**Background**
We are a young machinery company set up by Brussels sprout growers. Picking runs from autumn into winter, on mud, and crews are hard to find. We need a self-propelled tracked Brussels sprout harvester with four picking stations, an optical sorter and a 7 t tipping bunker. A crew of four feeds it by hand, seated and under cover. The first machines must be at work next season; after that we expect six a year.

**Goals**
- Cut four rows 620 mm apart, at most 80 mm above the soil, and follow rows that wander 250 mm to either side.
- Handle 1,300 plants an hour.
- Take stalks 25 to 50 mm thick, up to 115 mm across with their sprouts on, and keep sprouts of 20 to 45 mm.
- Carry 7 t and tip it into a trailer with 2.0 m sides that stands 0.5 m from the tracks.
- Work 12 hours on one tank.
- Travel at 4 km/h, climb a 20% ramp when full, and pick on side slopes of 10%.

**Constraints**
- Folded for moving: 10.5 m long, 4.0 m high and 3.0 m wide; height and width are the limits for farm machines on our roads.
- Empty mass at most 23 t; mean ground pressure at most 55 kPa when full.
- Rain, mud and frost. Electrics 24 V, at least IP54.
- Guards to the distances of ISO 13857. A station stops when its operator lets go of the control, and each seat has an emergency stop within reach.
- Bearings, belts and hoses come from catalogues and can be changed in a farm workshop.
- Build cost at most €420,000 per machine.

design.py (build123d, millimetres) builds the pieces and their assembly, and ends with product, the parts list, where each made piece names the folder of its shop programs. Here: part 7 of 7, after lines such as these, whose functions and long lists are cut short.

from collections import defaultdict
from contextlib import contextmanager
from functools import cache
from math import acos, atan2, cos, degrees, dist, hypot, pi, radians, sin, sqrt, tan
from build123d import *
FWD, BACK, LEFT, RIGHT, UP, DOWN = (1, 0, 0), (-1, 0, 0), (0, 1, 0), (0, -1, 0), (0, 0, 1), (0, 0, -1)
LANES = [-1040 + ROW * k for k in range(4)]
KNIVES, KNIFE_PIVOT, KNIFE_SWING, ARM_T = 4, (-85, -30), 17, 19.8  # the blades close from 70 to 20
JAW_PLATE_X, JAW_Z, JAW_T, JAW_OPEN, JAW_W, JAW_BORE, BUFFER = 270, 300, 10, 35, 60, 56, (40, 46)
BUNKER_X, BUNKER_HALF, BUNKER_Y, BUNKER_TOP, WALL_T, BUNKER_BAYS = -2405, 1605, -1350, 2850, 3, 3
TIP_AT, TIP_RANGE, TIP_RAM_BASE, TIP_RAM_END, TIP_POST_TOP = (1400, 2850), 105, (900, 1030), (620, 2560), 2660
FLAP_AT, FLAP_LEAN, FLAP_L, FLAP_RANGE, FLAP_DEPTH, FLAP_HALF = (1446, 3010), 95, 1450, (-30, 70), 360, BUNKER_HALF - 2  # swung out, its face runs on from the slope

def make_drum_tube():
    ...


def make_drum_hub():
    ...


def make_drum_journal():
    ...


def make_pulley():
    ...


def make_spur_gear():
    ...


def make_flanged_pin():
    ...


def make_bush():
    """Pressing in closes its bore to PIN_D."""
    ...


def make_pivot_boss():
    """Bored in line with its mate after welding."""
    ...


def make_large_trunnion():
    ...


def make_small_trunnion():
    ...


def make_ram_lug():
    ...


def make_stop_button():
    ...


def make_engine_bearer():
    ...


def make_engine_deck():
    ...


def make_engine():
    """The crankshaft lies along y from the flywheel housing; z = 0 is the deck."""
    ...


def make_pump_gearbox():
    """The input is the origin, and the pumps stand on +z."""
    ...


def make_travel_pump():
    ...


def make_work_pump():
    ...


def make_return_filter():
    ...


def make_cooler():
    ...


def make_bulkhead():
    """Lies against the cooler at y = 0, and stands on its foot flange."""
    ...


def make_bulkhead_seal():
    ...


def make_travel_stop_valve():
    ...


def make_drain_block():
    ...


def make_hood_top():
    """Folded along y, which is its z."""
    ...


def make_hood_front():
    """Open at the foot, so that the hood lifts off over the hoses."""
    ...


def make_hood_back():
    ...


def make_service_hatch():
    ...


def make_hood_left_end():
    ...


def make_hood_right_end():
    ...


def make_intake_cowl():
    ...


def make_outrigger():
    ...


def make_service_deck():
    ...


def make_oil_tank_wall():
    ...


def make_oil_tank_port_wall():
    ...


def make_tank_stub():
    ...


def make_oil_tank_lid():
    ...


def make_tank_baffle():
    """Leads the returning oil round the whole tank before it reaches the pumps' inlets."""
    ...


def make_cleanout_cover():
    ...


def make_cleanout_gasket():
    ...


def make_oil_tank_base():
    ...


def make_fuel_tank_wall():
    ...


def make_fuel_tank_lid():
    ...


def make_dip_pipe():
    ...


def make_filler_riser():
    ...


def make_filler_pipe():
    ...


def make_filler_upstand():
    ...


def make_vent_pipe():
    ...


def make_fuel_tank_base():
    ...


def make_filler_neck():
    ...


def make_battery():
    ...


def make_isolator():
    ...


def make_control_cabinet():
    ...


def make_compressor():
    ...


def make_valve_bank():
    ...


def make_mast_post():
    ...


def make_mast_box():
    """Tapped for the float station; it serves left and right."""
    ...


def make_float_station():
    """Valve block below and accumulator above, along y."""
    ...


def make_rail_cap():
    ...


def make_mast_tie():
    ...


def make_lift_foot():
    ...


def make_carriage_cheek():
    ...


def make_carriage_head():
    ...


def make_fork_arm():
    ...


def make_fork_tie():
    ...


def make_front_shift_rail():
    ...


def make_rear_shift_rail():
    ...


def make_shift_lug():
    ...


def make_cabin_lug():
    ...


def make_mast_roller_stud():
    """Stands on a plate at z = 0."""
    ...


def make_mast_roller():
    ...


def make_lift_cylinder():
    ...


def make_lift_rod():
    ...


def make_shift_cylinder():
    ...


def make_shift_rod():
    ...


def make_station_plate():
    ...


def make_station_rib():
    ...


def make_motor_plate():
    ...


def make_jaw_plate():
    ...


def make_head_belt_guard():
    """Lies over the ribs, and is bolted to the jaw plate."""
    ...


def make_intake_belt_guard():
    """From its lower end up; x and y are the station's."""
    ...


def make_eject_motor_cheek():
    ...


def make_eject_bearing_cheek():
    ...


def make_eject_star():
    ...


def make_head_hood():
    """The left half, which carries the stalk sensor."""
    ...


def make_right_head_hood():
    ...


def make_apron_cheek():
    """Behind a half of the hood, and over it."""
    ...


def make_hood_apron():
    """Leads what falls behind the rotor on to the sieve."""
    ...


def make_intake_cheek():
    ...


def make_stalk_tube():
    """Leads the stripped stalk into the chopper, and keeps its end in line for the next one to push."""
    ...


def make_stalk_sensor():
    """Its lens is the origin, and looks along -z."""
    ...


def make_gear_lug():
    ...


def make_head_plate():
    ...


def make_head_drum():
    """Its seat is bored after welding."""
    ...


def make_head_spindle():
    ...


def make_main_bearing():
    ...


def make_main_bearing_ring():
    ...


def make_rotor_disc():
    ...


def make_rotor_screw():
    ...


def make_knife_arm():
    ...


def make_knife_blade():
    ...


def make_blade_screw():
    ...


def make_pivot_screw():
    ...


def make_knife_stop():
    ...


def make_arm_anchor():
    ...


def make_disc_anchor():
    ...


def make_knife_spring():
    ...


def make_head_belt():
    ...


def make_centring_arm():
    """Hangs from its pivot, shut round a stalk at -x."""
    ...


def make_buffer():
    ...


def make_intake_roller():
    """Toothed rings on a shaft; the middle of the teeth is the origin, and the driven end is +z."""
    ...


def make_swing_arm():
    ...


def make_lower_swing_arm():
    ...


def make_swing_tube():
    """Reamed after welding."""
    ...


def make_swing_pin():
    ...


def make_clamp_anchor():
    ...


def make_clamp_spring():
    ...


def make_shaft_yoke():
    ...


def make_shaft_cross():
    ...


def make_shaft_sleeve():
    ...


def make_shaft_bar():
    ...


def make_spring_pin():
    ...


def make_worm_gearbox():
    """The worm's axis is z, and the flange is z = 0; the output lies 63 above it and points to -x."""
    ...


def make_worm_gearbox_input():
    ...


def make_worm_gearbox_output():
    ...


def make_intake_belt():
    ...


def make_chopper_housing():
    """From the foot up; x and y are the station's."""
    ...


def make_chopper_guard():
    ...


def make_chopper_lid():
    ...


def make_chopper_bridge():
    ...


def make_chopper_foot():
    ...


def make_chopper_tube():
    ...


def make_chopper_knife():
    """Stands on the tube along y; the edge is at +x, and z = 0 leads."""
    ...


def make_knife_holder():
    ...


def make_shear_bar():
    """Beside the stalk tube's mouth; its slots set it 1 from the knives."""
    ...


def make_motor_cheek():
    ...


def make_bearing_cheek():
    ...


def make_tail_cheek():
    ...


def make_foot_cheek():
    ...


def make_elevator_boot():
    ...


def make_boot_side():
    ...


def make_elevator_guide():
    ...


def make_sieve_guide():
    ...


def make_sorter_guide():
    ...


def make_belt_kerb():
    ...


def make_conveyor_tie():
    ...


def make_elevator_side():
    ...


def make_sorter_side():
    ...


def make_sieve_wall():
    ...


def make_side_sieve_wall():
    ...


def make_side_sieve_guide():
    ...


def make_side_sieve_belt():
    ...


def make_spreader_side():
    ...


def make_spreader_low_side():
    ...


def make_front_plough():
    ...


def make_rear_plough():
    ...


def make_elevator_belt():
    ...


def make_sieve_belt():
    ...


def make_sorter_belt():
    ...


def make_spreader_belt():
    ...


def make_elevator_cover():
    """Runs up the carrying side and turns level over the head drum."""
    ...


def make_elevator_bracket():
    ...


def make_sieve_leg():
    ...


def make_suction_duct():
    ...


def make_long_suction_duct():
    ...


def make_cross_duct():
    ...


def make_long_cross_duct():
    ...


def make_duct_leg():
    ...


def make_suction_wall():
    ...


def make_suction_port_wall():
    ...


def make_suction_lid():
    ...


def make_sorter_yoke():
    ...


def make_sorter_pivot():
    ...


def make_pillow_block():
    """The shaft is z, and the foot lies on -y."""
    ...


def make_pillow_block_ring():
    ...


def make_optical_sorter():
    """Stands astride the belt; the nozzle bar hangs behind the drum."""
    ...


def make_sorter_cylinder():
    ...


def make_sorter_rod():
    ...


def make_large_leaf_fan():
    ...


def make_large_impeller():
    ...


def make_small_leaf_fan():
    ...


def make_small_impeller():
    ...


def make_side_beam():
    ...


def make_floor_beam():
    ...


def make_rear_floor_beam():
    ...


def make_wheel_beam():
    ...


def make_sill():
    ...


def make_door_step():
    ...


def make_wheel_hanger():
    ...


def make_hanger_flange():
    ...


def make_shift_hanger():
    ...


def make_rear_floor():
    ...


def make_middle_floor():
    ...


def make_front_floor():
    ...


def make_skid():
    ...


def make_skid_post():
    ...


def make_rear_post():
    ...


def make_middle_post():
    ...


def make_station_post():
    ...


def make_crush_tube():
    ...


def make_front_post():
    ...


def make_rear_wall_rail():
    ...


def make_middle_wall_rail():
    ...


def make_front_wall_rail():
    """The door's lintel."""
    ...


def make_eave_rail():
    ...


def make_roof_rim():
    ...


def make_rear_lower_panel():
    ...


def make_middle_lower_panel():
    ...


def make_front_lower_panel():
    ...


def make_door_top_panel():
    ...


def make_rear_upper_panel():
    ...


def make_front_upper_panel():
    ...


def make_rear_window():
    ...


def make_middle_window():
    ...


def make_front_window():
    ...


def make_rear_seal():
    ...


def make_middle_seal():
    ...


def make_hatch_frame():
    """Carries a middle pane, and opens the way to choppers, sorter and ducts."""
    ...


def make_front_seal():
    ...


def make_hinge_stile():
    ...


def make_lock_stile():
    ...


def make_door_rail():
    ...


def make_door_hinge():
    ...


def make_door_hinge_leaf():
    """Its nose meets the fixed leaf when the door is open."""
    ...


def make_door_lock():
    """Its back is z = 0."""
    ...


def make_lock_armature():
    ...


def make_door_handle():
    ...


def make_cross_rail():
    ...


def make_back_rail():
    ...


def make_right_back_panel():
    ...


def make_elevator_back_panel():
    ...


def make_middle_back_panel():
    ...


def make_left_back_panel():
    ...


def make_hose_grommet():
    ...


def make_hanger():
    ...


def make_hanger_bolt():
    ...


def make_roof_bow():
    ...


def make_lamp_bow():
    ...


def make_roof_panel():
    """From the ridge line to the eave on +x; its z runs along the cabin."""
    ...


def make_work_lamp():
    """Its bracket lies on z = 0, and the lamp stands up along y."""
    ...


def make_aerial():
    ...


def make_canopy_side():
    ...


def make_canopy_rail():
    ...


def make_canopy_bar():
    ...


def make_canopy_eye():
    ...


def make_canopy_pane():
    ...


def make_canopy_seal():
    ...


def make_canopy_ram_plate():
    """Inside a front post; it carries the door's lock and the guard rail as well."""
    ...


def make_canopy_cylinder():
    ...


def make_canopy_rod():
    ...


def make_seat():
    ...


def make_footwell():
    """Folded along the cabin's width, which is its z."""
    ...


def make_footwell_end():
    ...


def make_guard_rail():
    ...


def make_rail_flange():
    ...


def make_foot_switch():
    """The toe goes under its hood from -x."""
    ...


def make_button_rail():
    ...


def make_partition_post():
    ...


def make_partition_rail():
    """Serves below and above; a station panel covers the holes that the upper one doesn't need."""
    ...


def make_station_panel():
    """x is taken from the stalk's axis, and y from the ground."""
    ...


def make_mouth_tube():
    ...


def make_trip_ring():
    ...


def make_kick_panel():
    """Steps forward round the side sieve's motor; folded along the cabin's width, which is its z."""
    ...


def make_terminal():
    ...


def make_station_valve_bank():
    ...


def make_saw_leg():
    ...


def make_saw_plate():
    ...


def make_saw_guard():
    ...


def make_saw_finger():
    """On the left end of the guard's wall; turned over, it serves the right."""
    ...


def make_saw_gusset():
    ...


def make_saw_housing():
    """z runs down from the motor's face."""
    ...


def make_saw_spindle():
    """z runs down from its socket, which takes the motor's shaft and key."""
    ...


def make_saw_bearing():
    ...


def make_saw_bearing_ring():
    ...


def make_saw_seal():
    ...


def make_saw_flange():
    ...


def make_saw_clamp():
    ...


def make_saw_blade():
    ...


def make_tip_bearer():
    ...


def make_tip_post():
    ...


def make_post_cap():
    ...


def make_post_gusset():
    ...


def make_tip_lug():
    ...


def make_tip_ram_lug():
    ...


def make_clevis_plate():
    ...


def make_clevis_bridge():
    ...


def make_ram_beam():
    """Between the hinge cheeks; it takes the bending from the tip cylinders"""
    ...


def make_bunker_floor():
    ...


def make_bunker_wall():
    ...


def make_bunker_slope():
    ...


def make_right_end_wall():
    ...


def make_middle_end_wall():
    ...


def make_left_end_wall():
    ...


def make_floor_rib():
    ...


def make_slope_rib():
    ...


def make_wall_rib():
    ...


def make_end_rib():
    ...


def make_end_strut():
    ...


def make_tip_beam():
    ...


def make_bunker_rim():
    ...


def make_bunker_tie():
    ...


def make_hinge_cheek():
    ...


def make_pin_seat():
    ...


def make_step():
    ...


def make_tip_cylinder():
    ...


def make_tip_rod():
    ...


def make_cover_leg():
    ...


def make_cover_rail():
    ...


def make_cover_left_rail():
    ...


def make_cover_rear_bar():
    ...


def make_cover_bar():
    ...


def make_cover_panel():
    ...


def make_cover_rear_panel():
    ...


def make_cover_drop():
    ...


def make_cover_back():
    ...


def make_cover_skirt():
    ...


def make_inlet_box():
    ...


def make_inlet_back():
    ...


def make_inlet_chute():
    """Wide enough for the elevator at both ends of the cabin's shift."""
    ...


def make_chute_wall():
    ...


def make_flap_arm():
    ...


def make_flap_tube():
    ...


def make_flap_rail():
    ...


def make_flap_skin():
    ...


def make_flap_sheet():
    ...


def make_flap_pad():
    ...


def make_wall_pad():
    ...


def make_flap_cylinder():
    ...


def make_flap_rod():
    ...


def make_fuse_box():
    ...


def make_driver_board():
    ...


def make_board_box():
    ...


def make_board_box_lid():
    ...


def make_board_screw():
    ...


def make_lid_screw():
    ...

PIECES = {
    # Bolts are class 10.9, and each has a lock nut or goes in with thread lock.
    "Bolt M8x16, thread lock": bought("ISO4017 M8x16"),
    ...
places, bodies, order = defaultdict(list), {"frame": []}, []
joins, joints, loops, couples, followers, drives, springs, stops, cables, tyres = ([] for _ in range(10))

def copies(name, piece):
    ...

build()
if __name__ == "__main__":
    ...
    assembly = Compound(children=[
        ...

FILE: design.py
        *copies("Drum tube", make_drum_tube()),  # Drum tube
        *copies("Drum hub", make_drum_hub()),  # Drum hub
        *copies("Drum journal", make_drum_journal()),  # Drum journal
        *copies("Pulley", make_pulley()),  # Pulley
        *copies("Spur gear", make_spur_gear()),  # Spur gear
        *copies("Flanged pin", make_flanged_pin()),  # Flanged pin
        *copies("Bush", make_bush()),  # Bush
        *copies("Pivot boss", make_pivot_boss()),  # Pivot boss
        *copies("Large trunnion", make_large_trunnion()),  # Large trunnion
        *copies("Small trunnion", make_small_trunnion()),  # Small trunnion
        *copies("Ram lug", make_ram_lug()),  # Ram lug
        *copies("Stop button", make_stop_button()),  # Stop button
        *copies("Engine bearer", make_engine_bearer()),  # Engine bearer
        *copies("Engine deck", make_engine_deck()),  # Engine deck
        *copies("Engine", make_engine()),  # Engine
        *copies("Pump gearbox", make_pump_gearbox()),  # Pump gearbox
        *copies("Travel pump", make_travel_pump()),  # Travel pump
        *copies("Work pump", make_work_pump()),  # Work pump
        *copies("Return filter", make_return_filter()),  # Return filter
        *copies("Cooler", make_cooler()),  # Cooler
        *copies("Bulkhead", make_bulkhead()),  # Bulkhead
        *copies("Bulkhead seal", make_bulkhead_seal()),  # Bulkhead seal
        *copies("Travel stop valve", make_travel_stop_valve()),  # Travel stop valve
        *copies("Drain block", make_drain_block()),  # Drain block
        *copies("Hood top", make_hood_top()),  # Hood top
        *copies("Hood front", make_hood_front()),  # Hood front
        *copies("Hood back", make_hood_back()),  # Hood back
        *copies("Service hatch", make_service_hatch()),  # Service hatch
        *copies("Hood left end", make_hood_left_end()),  # Hood left end
        *copies("Hood right end", make_hood_right_end()),  # Hood right end
        *copies("Intake cowl", make_intake_cowl()),  # Intake cowl
        *copies("Outrigger", make_outrigger()),  # Outrigger
        *copies("Service deck", make_service_deck()),  # Service deck
        *copies("Oil tank wall", make_oil_tank_wall()),  # Oil tank wall
        *copies("Oil tank port wall", make_oil_tank_port_wall()),  # Oil tank port wall
        *copies("Tank stub", make_tank_stub()),  # Tank stub
        *copies("Oil tank lid", make_oil_tank_lid()),  # Oil tank lid
        *copies("Tank baffle", make_tank_baffle()),  # Tank baffle
        *copies("Cleanout cover", make_cleanout_cover()),  # Cleanout cover
        *copies("Cleanout gasket", make_cleanout_gasket()),  # Cleanout gasket
        *copies("Oil tank base", make_oil_tank_base()),  # Oil tank base
        *copies("Fuel tank wall", make_fuel_tank_wall()),  # Fuel tank wall
        *copies("Fuel tank lid", make_fuel_tank_lid()),  # Fuel tank lid
        *copies("Fuel tank base", make_fuel_tank_base()),  # Fuel tank base
        *copies("Dip pipe", make_dip_pipe()),  # Dip pipe
        *copies("Filler riser", make_filler_riser()),  # Filler riser
        *copies("Filler pipe", make_filler_pipe()),  # Filler pipe
        *copies("Filler upstand", make_filler_upstand()),  # Filler upstand
        *copies("Vent pipe", make_vent_pipe()),  # Vent pipe
        *copies("Filler neck", make_filler_neck()),  # Filler neck
        *copies("Battery", make_battery()),  # Battery
        *copies("Isolator", make_isolator()),  # Isolator
        *copies("Control cabinet", make_control_cabinet()),  # Control cabinet
        *copies("Compressor", make_compressor()),  # Compressor
        *copies("Valve bank", make_valve_bank()),  # Valve bank
        *copies("Mast post", make_mast_post()),  # Mast post
        *copies("Mast box", make_mast_box()),  # Mast box
        *copies("Float station", make_float_station()),  # Float station
        *copies("Rail cap", make_rail_cap()),  # Rail cap
        *copies("Mast tie", make_mast_tie()),  # Mast tie
        *copies("Lift foot", make_lift_foot()),  # Lift foot
        *copies("Carriage cheek", make_carriage_cheek()),  # Carriage cheek
        *copies("Carriage head", make_carriage_head()),  # Carriage head
        *copies("Fork arm", make_fork_arm()),  # Fork arm
        *copies("Fork tie", make_fork_tie()),  # Fork tie
        *copies("Front shift rail", make_front_shift_rail()),  # Front shift rail
        *copies("Rear shift rail", make_rear_shift_rail()),  # Rear shift rail
        *copies("Shift lug", make_shift_lug()),  # Shift lug
        *copies("Cabin lug", make_cabin_lug()),  # Cabin lug
        *copies("Mast roller stud", make_mast_roller_stud()),  # Mast roller stud
        *copies("Mast roller", make_mast_roller()),  # Mast roller
        *copies("Lift cylinder", make_lift_cylinder()),  # Lift cylinder
        *copies("Lift rod", make_lift_rod()),  # Lift rod
        *copies("Shift cylinder", make_shift_cylinder()),  # Shift cylinder
        *copies("Shift rod", make_shift_rod()),  # Shift rod
        *copies("Station plate", make_station_plate()),  # Station plate
        *copies("Station rib", make_station_rib()),  # Station rib
        *copies("Motor plate", make_motor_plate()),  # Motor plate
        *copies("Jaw plate", make_jaw_plate()),  # Jaw plate
        *copies("Head belt guard", make_head_belt_guard()),  # Head belt guard
        *copies("Intake belt guard", make_intake_belt_guard()),  # Intake belt guard
        *copies("Eject motor cheek", make_eject_motor_cheek()),  # Eject motor cheek
        *copies("Eject bearing cheek", make_eject_bearing_cheek()),  # Eject bearing cheek
        *copies("Eject star", make_eject_star()),  # Eject star
        *copies("Head hood", make_head_hood()),  # Head hood
        *copies("Right head hood", make_right_head_hood()),  # Right head hood
        *copies("Hood apron", make_hood_apron()),  # Hood apron
        *copies("Apron cheek", make_apron_cheek()),  # Apron cheek
        *copies("Intake cheek", make_intake_cheek()),  # Intake cheek
        *copies("Stalk tube", make_stalk_tube()),  # Stalk tube
        *copies("Stalk sensor", make_stalk_sensor()),  # Stalk sensor
        *copies("Gear lug", make_gear_lug()),  # Gear lug
        *copies("Head plate", make_head_plate()),  # Head plate
        *copies("Head drum", make_head_drum()),  # Head drum
        *copies("Head spindle", make_head_spindle()),  # Head spindle
        *copies("Main bearing", make_main_bearing()),  # Main bearing
        *copies("Main bearing ring", make_main_bearing_ring()),  # Main bearing ring
        *copies("Rotor disc", make_rotor_disc()),  # Rotor disc
        *copies("Rotor screw, thread lock", make_rotor_screw()),  # Rotor screw, thread lock
        *copies("Knife arm", make_knife_arm()),  # Knife arm
        *copies("Knife blade", make_knife_blade()),  # Knife blade
        *copies("Blade screw, thread lock", make_blade_screw()),  # Blade screw, thread lock
        *copies("Pivot screw", make_pivot_screw()),  # Pivot screw
        *copies("Knife stop", make_knife_stop()),  # Knife stop
        *copies("Arm anchor", make_arm_anchor()),  # Arm anchor
        *copies("Disc anchor", make_disc_anchor()),  # Disc anchor
        *copies("Knife spring", make_knife_spring()),  # Knife spring
        *copies("Head belt", make_head_belt()),  # Head belt
        *copies("Centring arm", make_centring_arm()),  # Centring arm
        *copies("Buffer", make_buffer()),  # Buffer
        *copies("Intake roller", make_intake_roller()),  # Intake roller
        *copies("Swing arm", make_swing_arm()),  # Swing arm
        *copies("Lower swing arm", make_lower_swing_arm()),  # Lower swing arm
        *copies("Swing tube", make_swing_tube()),  # Swing tube
        *copies("Swing pin", make_swing_pin()),  # Swing pin
        *copies("Clamp anchor", make_clamp_anchor()),  # Clamp anchor
        *copies("Clamp spring", make_clamp_spring()),  # Clamp spring
        *copies("Shaft yoke", make_shaft_yoke()),  # Shaft yoke
        *copies("Shaft cross", make_shaft_cross()),  # Shaft cross
        *copies("Shaft sleeve", make_shaft_sleeve()),  # Shaft sleeve
        *copies("Shaft bar", make_shaft_bar()),  # Shaft bar
        *copies("Spring pin", make_spring_pin()),  # Spring pin
        *copies("Worm gearbox", make_worm_gearbox()),  # Worm gearbox
        *copies("Worm gearbox input", make_worm_gearbox_input()),  # Worm gearbox input
        *copies("Worm gearbox output", make_worm_gearbox_output()),  # Worm gearbox output
        *copies("Intake belt", make_intake_belt()),  # Intake belt
        *copies("Chopper housing", make_chopper_housing()),  # Chopper housing
        *copies("Chopper guard", make_chopper_guard()),  # Chopper guard
        *copies("Chopper lid", make_chopper_lid()),  # Chopper lid
        *copies("Chopper bridge", make_chopper_bridge()),  # Chopper bridge
        *copies("Chopper foot", make_chopper_foot()),  # Chopper foot
        *copies("Chopper tube", make_chopper_tube()),  # Chopper tube
        *copies("Chopper knife", make_chopper_knife()),  # Chopper knife
        *copies("Knife holder", make_knife_holder()),  # Knife holder
        *copies("Shear bar", make_shear_bar()),  # Shear bar
        *copies("Motor cheek", make_motor_cheek()),  # Motor cheek
        *copies("Bearing cheek", make_bearing_cheek()),  # Bearing cheek
        *copies("Tail cheek", make_tail_cheek()),  # Tail cheek
        *copies("Foot cheek", make_foot_cheek()),  # Foot cheek
        *copies("Elevator boot", make_elevator_boot()),  # Elevator boot
        *copies("Boot side", make_boot_side()),  # Boot side
        *copies("Elevator guide", make_elevator_guide()),  # Elevator guide
        *copies("Sieve guide", make_sieve_guide()),  # Sieve guide
        *copies("Sorter guide", make_sorter_guide()),  # Sorter guide
        *copies("Belt kerb", make_belt_kerb()),  # Belt kerb
        *copies("Conveyor tie", make_conveyor_tie()),  # Conveyor tie
        *copies("Elevator side", make_elevator_side()),  # Elevator side
        *copies("Sorter side", make_sorter_side()),  # Sorter side
        *copies("Sieve wall", make_sieve_wall()),  # Sieve wall
        *copies("Side sieve wall", make_side_sieve_wall()),  # Side sieve wall
        *copies("Side sieve guide", make_side_sieve_guide()),  # Side sieve guide
        *copies("Spreader side", make_spreader_side()),  # Spreader side
        *copies("Spreader low side", make_spreader_low_side()),  # Spreader low side
        *copies("Front plough", make_front_plough()),  # Front plough
        *copies("Rear plough", make_rear_plough()),  # Rear plough
        *copies("Elevator belt", make_elevator_belt()),  # Elevator belt
        *copies("Sieve belt", make_sieve_belt()),  # Sieve belt
        *copies("Side sieve belt", make_side_sieve_belt()),  # Side sieve belt
        *copies("Sorter belt", make_sorter_belt()),  # Sorter belt
        *copies("Spreader belt", make_spreader_belt()),  # Spreader belt
        *copies("Elevator cover", make_elevator_cover()),  # Elevator cover
        *copies("Elevator bracket", make_elevator_bracket()),  # Elevator bracket
        *copies("Sieve leg", make_sieve_leg()),  # Sieve leg
        *copies("Suction duct", make_suction_duct()),  # Suction duct
        *copies("Long suction duct", make_long_suction_duct()),  # Long suction duct
        *copies("Cross duct", make_cross_duct()),  # Cross duct
        *copies("Long cross duct", make_long_cross_duct()),  # Long cross duct
        *copies("Duct leg", make_duct_leg()),  # Duct leg
        *copies("Suction wall", make_suction_wall()),  # Suction wall
        *copies("Suction port wall", make_suction_port_wall()),  # Suction port wall
        *copies("Suction lid", make_suction_lid()),  # Suction lid
        *copies("Sorter yoke", make_sorter_yoke()),  # Sorter yoke
        *copies("Sorter pivot", make_sorter_pivot()),  # Sorter pivot
        *copies("Pillow block", make_pillow_block()),  # Pillow block
        *copies("Pillow block ring", make_pillow_block_ring()),  # Pillow block ring
        *copies("Optical sorter", make_optical_sorter()),  # Optical sorter
        *copies("Sorter cylinder", make_sorter_cylinder()),  # Sorter cylinder
        *copies("Sorter rod", make_sorter_rod()),  # Sorter rod
        *copies("Large leaf fan", make_large_leaf_fan()),  # Large leaf fan
        *copies("Large impeller", make_large_impeller()),  # Large impeller
        *copies("Small leaf fan", make_small_leaf_fan()),  # Small leaf fan
        *copies("Small impeller", make_small_impeller()),  # Small impeller
        *copies("Side beam", make_side_beam()),  # Side beam
        *copies("Floor beam", make_floor_beam()),  # Floor beam
        *copies("Rear floor beam", make_rear_floor_beam()),  # Rear floor beam
        *copies("Wheel beam", make_wheel_beam()),  # Wheel beam
        *copies("Hanger flange", make_hanger_flange()),  # Hanger flange
        *copies("Sill", make_sill()),  # Sill
        *copies("Door step", make_door_step()),  # Door step
        *copies("Wheel hanger", make_wheel_hanger()),  # Wheel hanger
        *copies("Shift hanger", make_shift_hanger()),  # Shift hanger
        *copies("Rear floor", make_rear_floor()),  # Rear floor
        *copies("Middle floor", make_middle_floor()),  # Middle floor
        *copies("Front floor", make_front_floor()),  # Front floor
        *copies("Skid", make_skid()),  # Skid
        *copies("Skid post", make_skid_post()),  # Skid post
        *copies("Rear post", make_rear_post()),  # Rear post
        *copies("Middle post", make_middle_post()),  # Middle post
        *copies("Station post", make_station_post()),  # Station post
        *copies("Front post", make_front_post()),  # Front post
        *copies("Rear wall rail", make_rear_wall_rail()),  # Rear wall rail
        *copies("Rear lower panel", make_rear_lower_panel()),  # Rear lower panel
        *copies("Middle wall rail", make_middle_wall_rail()),  # Middle wall rail

        *copies("Middle lower panel", make_middle_lower_panel()),  # Middle lower panel
        *copies("Front wall rail", make_front_wall_rail()),  # Front wall rail
        *copies("Front lower panel", make_front_lower_panel()),  # Front lower panel
        *copies("Rear window", make_rear_window()),  # Rear window
        *copies("Middle window", make_middle_window()),  # Middle window
        *copies("Front window", make_front_window()),  # Front window
        *copies("Rear upper panel", make_rear_upper_panel()),  # Rear upper panel
        *copies("Front upper panel", make_front_upper_panel()),  # Front upper panel
        *copies("Right back panel", make_right_back_panel()),  # Right back panel
        *copies("Elevator back panel", make_elevator_back_panel()),  # Elevator back panel
        *copies("Middle back panel", make_middle_back_panel()),  # Middle back panel
        *copies("Left back panel", make_left_back_panel()),  # Left back panel
        *copies("Rear seal", make_rear_seal()),  # Rear seal
        *copies("Middle seal", make_middle_seal()),  # Middle seal
        *copies("Hatch frame", make_hatch_frame()),  # Hatch frame
        *copies("Hinge stile", make_hinge_stile()),  # Hinge stile
        *copies("Lock stile", make_lock_stile()),  # Lock stile
        *copies("Door rail", make_door_rail()),  # Door rail
        *copies("Door top panel", make_door_top_panel()),  # Door top panel
        *copies("Door hinge", make_door_hinge()),  # Door hinge
        *copies("Door hinge leaf", make_door_hinge_leaf()),  # Door hinge leaf
        *copies("Door lock", make_door_lock()),  # Door lock
        *copies("Lock armature", make_lock_armature()),  # Lock armature
        *copies("Door handle", make_door_handle()),  # Door handle
        *copies("Front seal", make_front_seal()),  # Front seal
        *copies("Canopy seal", make_canopy_seal()),  # Canopy seal
        *copies("Crush tube", make_crush_tube()),  # Crush tube
        *copies("Eave rail", make_eave_rail()),  # Eave rail
        *copies("Cross rail", make_cross_rail()),  # Cross rail
        *copies("Back rail", make_back_rail()),  # Back rail
        *copies("Hose grommet", make_hose_grommet()),  # Hose grommet
        *copies("Hanger", make_hanger()),  # Hanger
        *copies("Hanger bolt", make_hanger_bolt()),  # Hanger bolt
        *copies("Roof rim", make_roof_rim()),  # Roof rim
        *copies("Roof bow", make_roof_bow()),  # Roof bow
        *copies("Lamp bow", make_lamp_bow()),  # Lamp bow
        *copies("Roof panel", make_roof_panel()),  # Roof panel
        *copies("Work lamp", make_work_lamp()),  # Work lamp
        *copies("Aerial", make_aerial()),  # Aerial
        *copies("Canopy side", make_canopy_side()),  # Canopy side
        *copies("Canopy rail", make_canopy_rail()),  # Canopy rail
        *copies("Canopy bar", make_canopy_bar()),  # Canopy bar
        *copies("Canopy eye", make_canopy_eye()),  # Canopy eye
        *copies("Canopy pane", make_canopy_pane()),  # Canopy pane
        *copies("Canopy ram plate", make_canopy_ram_plate()),  # Canopy ram plate
        *copies("Canopy cylinder", make_canopy_cylinder()),  # Canopy cylinder
        *copies("Canopy rod", make_canopy_rod()),  # Canopy rod
        *copies("Seat", make_seat()),  # Seat
        *copies("Footwell", make_footwell()),  # Footwell
        *copies("Footwell end", make_footwell_end()),  # Footwell end
        *copies("Guard rail", make_guard_rail()),  # Guard rail
        *copies("Rail flange", make_rail_flange()),  # Rail flange
        *copies("Foot switch", make_foot_switch()),  # Foot switch
        *copies("Button rail", make_button_rail()),  # Button rail
        *copies("Partition post", make_partition_post()),  # Partition post
        *copies("Partition rail", make_partition_rail()),  # Partition rail
        *copies("Station panel", make_station_panel()),  # Station panel
        *copies("Mouth tube", make_mouth_tube()),  # Mouth tube
        *copies("Kick panel", make_kick_panel()),  # Kick panel
        *copies("Trip ring", make_trip_ring()),  # Trip ring
        *copies("Terminal", make_terminal()),  # Terminal
        *copies("Station valve bank", make_station_valve_bank()),  # Station valve bank
        *copies("Saw leg", make_saw_leg()),  # Saw leg
        *copies("Saw plate", make_saw_plate()),  # Saw plate
        *copies("Saw guard", make_saw_guard()),  # Saw guard
        *copies("Saw finger", make_saw_finger()),  # Saw finger
        *copies("Saw gusset", make_saw_gusset()),  # Saw gusset
        *copies("Saw housing", make_saw_housing()),  # Saw housing
        *copies("Saw spindle", make_saw_spindle()),  # Saw spindle
        *copies("Saw bearing", make_saw_bearing()),  # Saw bearing
        *copies("Saw bearing ring", make_saw_bearing_ring()),  # Saw bearing ring
        *copies("Saw seal", make_saw_seal()),  # Saw seal
        *copies("Saw flange", make_saw_flange()),  # Saw flange
        *copies("Saw clamp", make_saw_clamp()),  # Saw clamp
        *copies("Saw blade", make_saw_blade()),  # Saw blade
        *copies("Tip bearer", make_tip_bearer()),  # Tip bearer
        *copies("Tip post", make_tip_post()),  # Tip post
        *copies("Post cap", make_post_cap()),  # Post cap
        *copies("Post gusset", make_post_gusset()),  # Post gusset
        *copies("Tip lug", make_tip_lug()),  # Tip lug
        *copies("Tip ram lug", make_tip_ram_lug()),  # Tip ram lug
        *copies("Ram beam", make_ram_beam()),  # Ram beam
        *copies("Clevis bridge", make_clevis_bridge()),  # Clevis bridge
        *copies("Clevis plate", make_clevis_plate()),  # Clevis plate
        *copies("Floor rib", make_floor_rib()),  # Floor rib
        *copies("Slope rib", make_slope_rib()),  # Slope rib
        *copies("End strut", make_end_strut()),  # End strut
        *copies("Tip beam", make_tip_beam()),  # Tip beam
        *copies("Hinge cheek", make_hinge_cheek()),  # Hinge cheek
        *copies("Pin seat", make_pin_seat()),  # Pin seat
        *copies("Wall pad", make_wall_pad()),  # Wall pad
        *copies("Bunker floor", make_bunker_floor()),  # Bunker floor
        *copies("Bunker wall", make_bunker_wall()),  # Bunker wall
        *copies("Bunker slope", make_bunker_slope()),  # Bunker slope
        *copies("Right end wall", make_right_end_wall()),  # Right end wall
        *copies("Middle end wall", make_middle_end_wall()),  # Middle end wall
        *copies("Left end wall", make_left_end_wall()),  # Left end wall
        *copies("Wall rib", make_wall_rib()),  # Wall rib
        *copies("End rib", make_end_rib()),  # End rib
        *copies("Bunker rim", make_bunker_rim()),  # Bunker rim
        *copies("Bunker tie", make_bunker_tie()),  # Bunker tie
        *copies("Cover leg", make_cover_leg()),  # Cover leg
        *copies("Cover rail", make_cover_rail()),  # Cover rail
        *copies("Cover bar", make_cover_bar()),  # Cover bar
        *copies("Cover left rail", make_cover_left_rail()),  # Cover left rail
        *copies("Cover rear bar", make_cover_rear_bar()),  # Cover rear bar
        *copies("Cover panel", make_cover_panel()),  # Cover panel
        *copies("Cover rear panel", make_cover_rear_panel()),  # Cover rear panel
        *copies("Cover drop", make_cover_drop()),  # Cover drop
        *copies("Cover back", make_cover_back()),  # Cover back
        *copies("Cover skirt", make_cover_skirt()),  # Cover skirt
        *copies("Inlet box", make_inlet_box()),  # Inlet box
        *copies("Inlet back", make_inlet_back()),  # Inlet back
        *copies("Inlet chute", make_inlet_chute()),  # Inlet chute
        *copies("Chute wall", make_chute_wall()),  # Chute wall
        *copies("Step", make_step()),  # Step
        *copies("Flap arm", make_flap_arm()),  # Flap arm
        *copies("Flap pad", make_flap_pad()),  # Flap pad
        *copies("Flap tube", make_flap_tube()),  # Flap tube
        *copies("Flap rail", make_flap_rail()),  # Flap rail
        *copies("Flap skin", make_flap_skin()),  # Flap skin
        *copies("Flap sheet", make_flap_sheet()),  # Flap sheet
        *copies("Tip cylinder", make_tip_cylinder()),  # Tip cylinder
        *copies("Tip rod", make_tip_rod()),  # Tip rod
        *copies("Flap cylinder", make_flap_cylinder()),  # Flap cylinder
        *copies("Flap rod", make_flap_rod()),  # Flap rod
        *copies("Driver board", make_driver_board()),  # Driver board
        *copies("Board box", make_board_box()),  # Board box
        *copies("Board box lid", make_board_box_lid()),  # Board box lid
        *copies("Fuse box", make_fuse_box()),  # Fuse box
        *copies("Board screw", make_board_screw()),  # Board screw
        *copies("Lid screw", make_lid_screw()),  # Lid screw
    ])

    STATIONS = range(1, len(LANES) + 1)
    picking = {f"{tool} {n}": turn for n in STATIONS for tool, turn in (("saw", 1440), ("head", 1080), ("intake", 720), ("chopper", 1440))}
    ejecting = {f"{tool} {n}": turn for n in STATIONS for tool, turn in (("eject", 720), ("lower eject", -720))}
    gripping = {**{f"jaws {n}": JAW_OPEN for n in STATIONS}, **{f"knife {n}.{k + 1}": KNIFE_SWING for n in STATIONS for k in range(KNIVES)}}
    conveying = {"sieve": 720, "side sieve": 720, "sorter": 720, "elevator": 720, "spreader": 720, "large fan": 1440, "small fan": 1440}
    product = {
        "name": "Self-propelled tracked Brussels sprout harvester",
        "yearly": 6,
        "pieces": {name: entry if "bought" in entry else {"folder": name.lower().replace(" ", "_"), **entry} for name, entry in PIECES.items()},
        "bodies": bodies, "joins": joins, "joints": joints, "loops": loops, "couples": couples, "drives": drives,
        "followers": followers, "springs": springs, "stops": stops, "order": order,
        # Supplies
        #   24 V, 100 A: alternator and two batteries in series, through the isolator and its fuse to the control cabinet (50 mm2); the starter's lead leaves before the fuse.
        #   24 V, 5 A from the cabinet: engine control unit, sprocket encoders, and the safety relay's circuits, which have a loom of their own to the fuse box's terminals.
        #   24 V, 20 A from the cabinet, with the bus, to the fuse box, and from a fuse each: the five driver boards' logic, sorter (9 A), lamps (4 A), terminal, aerial.
        #   24 V, 65 A from the cabinet through two safety contactors in series, the only supply of anything that moves:
        #     45 A in a loom of its own to the fuse box, and from a fuse each to the boards' coil outputs (8 of 1.2 A; the fourth has a fuse of 4 A and bears two coils);
        #     20 A to the travel pumps' controls, the travel stop valve, the work pump's dump valve, the chassis bank, the float station, the compressor's valve and the engine's run line.
        #   5 V, 0.1 A on each driver board, from its regulator.
        #   400 bar, 123 l/min: one closed loop from each travel pump to its final drive.
        #   25 bar, 26 l/min from each charge pump; it reaches the pump's servo and lifts the track brake only while both coils of the travel stop valve have current.
        #   Without it the springs centre the pump and close the brake, whose 550 N m hold the motor's 509.
        #   Under 2 bar: the loops' flushing oil and the final drives' leak oil go from the travel pumps' cases through the cooler's own core to the drain block, which has its own stub on the tank.
        #   The work pump's case, the stop valve, the float station and the first motor of each pair in series drain to that block as well.
        #   To 200 bar, 210 l/min: first section of the work pump to the chassis bank (compressor, lift, shift, tip, flap, spreader) and to stations 3 and 4; they take 115.
        #   To 200 bar, 210 l/min: second section to stations 1 and 2 and on to the conveyors' bank; they take 160. All returns pass filter and cooler.
        #   Each section senses its load and gives 20 bar more than that asks. Saws run while the tracks do, and choppers all through picking; head, intake and eject rollers only for a third of a stalk's 9.6 s.
        #   The 275 l/min take 63 kW at the usual 120 bar, and 104 kW at 200; tracks at 0.5 km/h (9 kW), cooler fan (7) and alternator (4) bring that to 124 of the engine's 125.
        #   While picking, the float valves join the lift cylinders to the accumulator and their rod sides to the drain; the reducing valve keeps 48 bar there, and 5 of the manned cabin's 53 kN rest on the skids.
        #   Without current the holding valve locks them.
        #   8 bar air: compressor to the sorter's nozzles.
        # Boards 2 to 5 each switch one station (saw, head, intake and jaws both ways, chopper, eject) and read its head's encoder and stalk sensor;
        # board 1 switches elevator, both sieves, sorter belt, both fans on its fourth output, and levelling and canopy both ways.
        # The sprocket encoders go to the cabinet, and the others to their valve sections, which are on the bus.
        # A station waits with its jaws shut, its head and eject rollers still and its knives open; it runs only while its operator holds the foot switch in the middle position.
        # The stalk sensor sees the butt 19 before the knives; the head then runs up in 0.35 s, the knives close about 40 behind the butt, and the jaws open for the sprouts.
        # After the stalk's end head and intake stop, and the eject rollers throw out its crown.
        # The eight stop buttons and four trip rings lie in series on the safety relay, in two channels; it drops both contactors, and so stops tools, tracks and engine.
        # An open door, or an empty seat that was taken at the start, opens a second circuit, which cuts the dump valve and the travel stop valve: all saws, stations and both tracks stop.
        # While the cabin floats on its skids, the foot switch of any taken seat opens that circuit too when it leaves its middle position.
        # The saws run up before the tracks set off, and stop whenever the tracks do.
        # With the float valves shut, the boards feed only levelling and canopy; a saw, head, chopper or leaf fan that still turns after its run-down opens the second circuit.
        # So does a saw that runs on when the tracks have stopped.
        # The doors stay locked until the saws' and heads' encoders stand still.
        "cables": cables,
        "rolls": {"along": FWD, "wheels": tyres},
        "tools": [{"on": "Bunker floor-2", "at": [BUNKER_X, -150, 1800], "payload_kg": 7000}],
        "carries": [{"on": [f"Bunker floor-{k + 1}" for k in range(BUNKER_BAYS)], "newtons": 68700}, *[{"on": [f"Seat-{n}"], "newtons": 1200} for n in STATIONS]],
        "spec": {"grams": 20500000, "volts": 24, "ip": 54},
        "show": [
            {"move": {"roll": 900, "shift": 200, **picking, **conveying, **gripping}, "seconds": 2.5, "steady": True},
            # Shown together for brevity; on the machine the eject rollers and jaws stop before the cabin rises.
            {"move": {"shift": 0, "lift": 400, "canopy": 60, "levelling": 5, "flap": FLAP_RANGE[0], **ejecting, **dict.fromkeys(gripping, 0)}, "seconds": 1.2},
            {"move": {"tip": TIP_RANGE}, "seconds": 1.6},
            {"move": {"tip": 0, "flap": 0, "lift": 0, "canopy": 0, "levelling": 0}, "seconds": 1.4},
        ],
    }
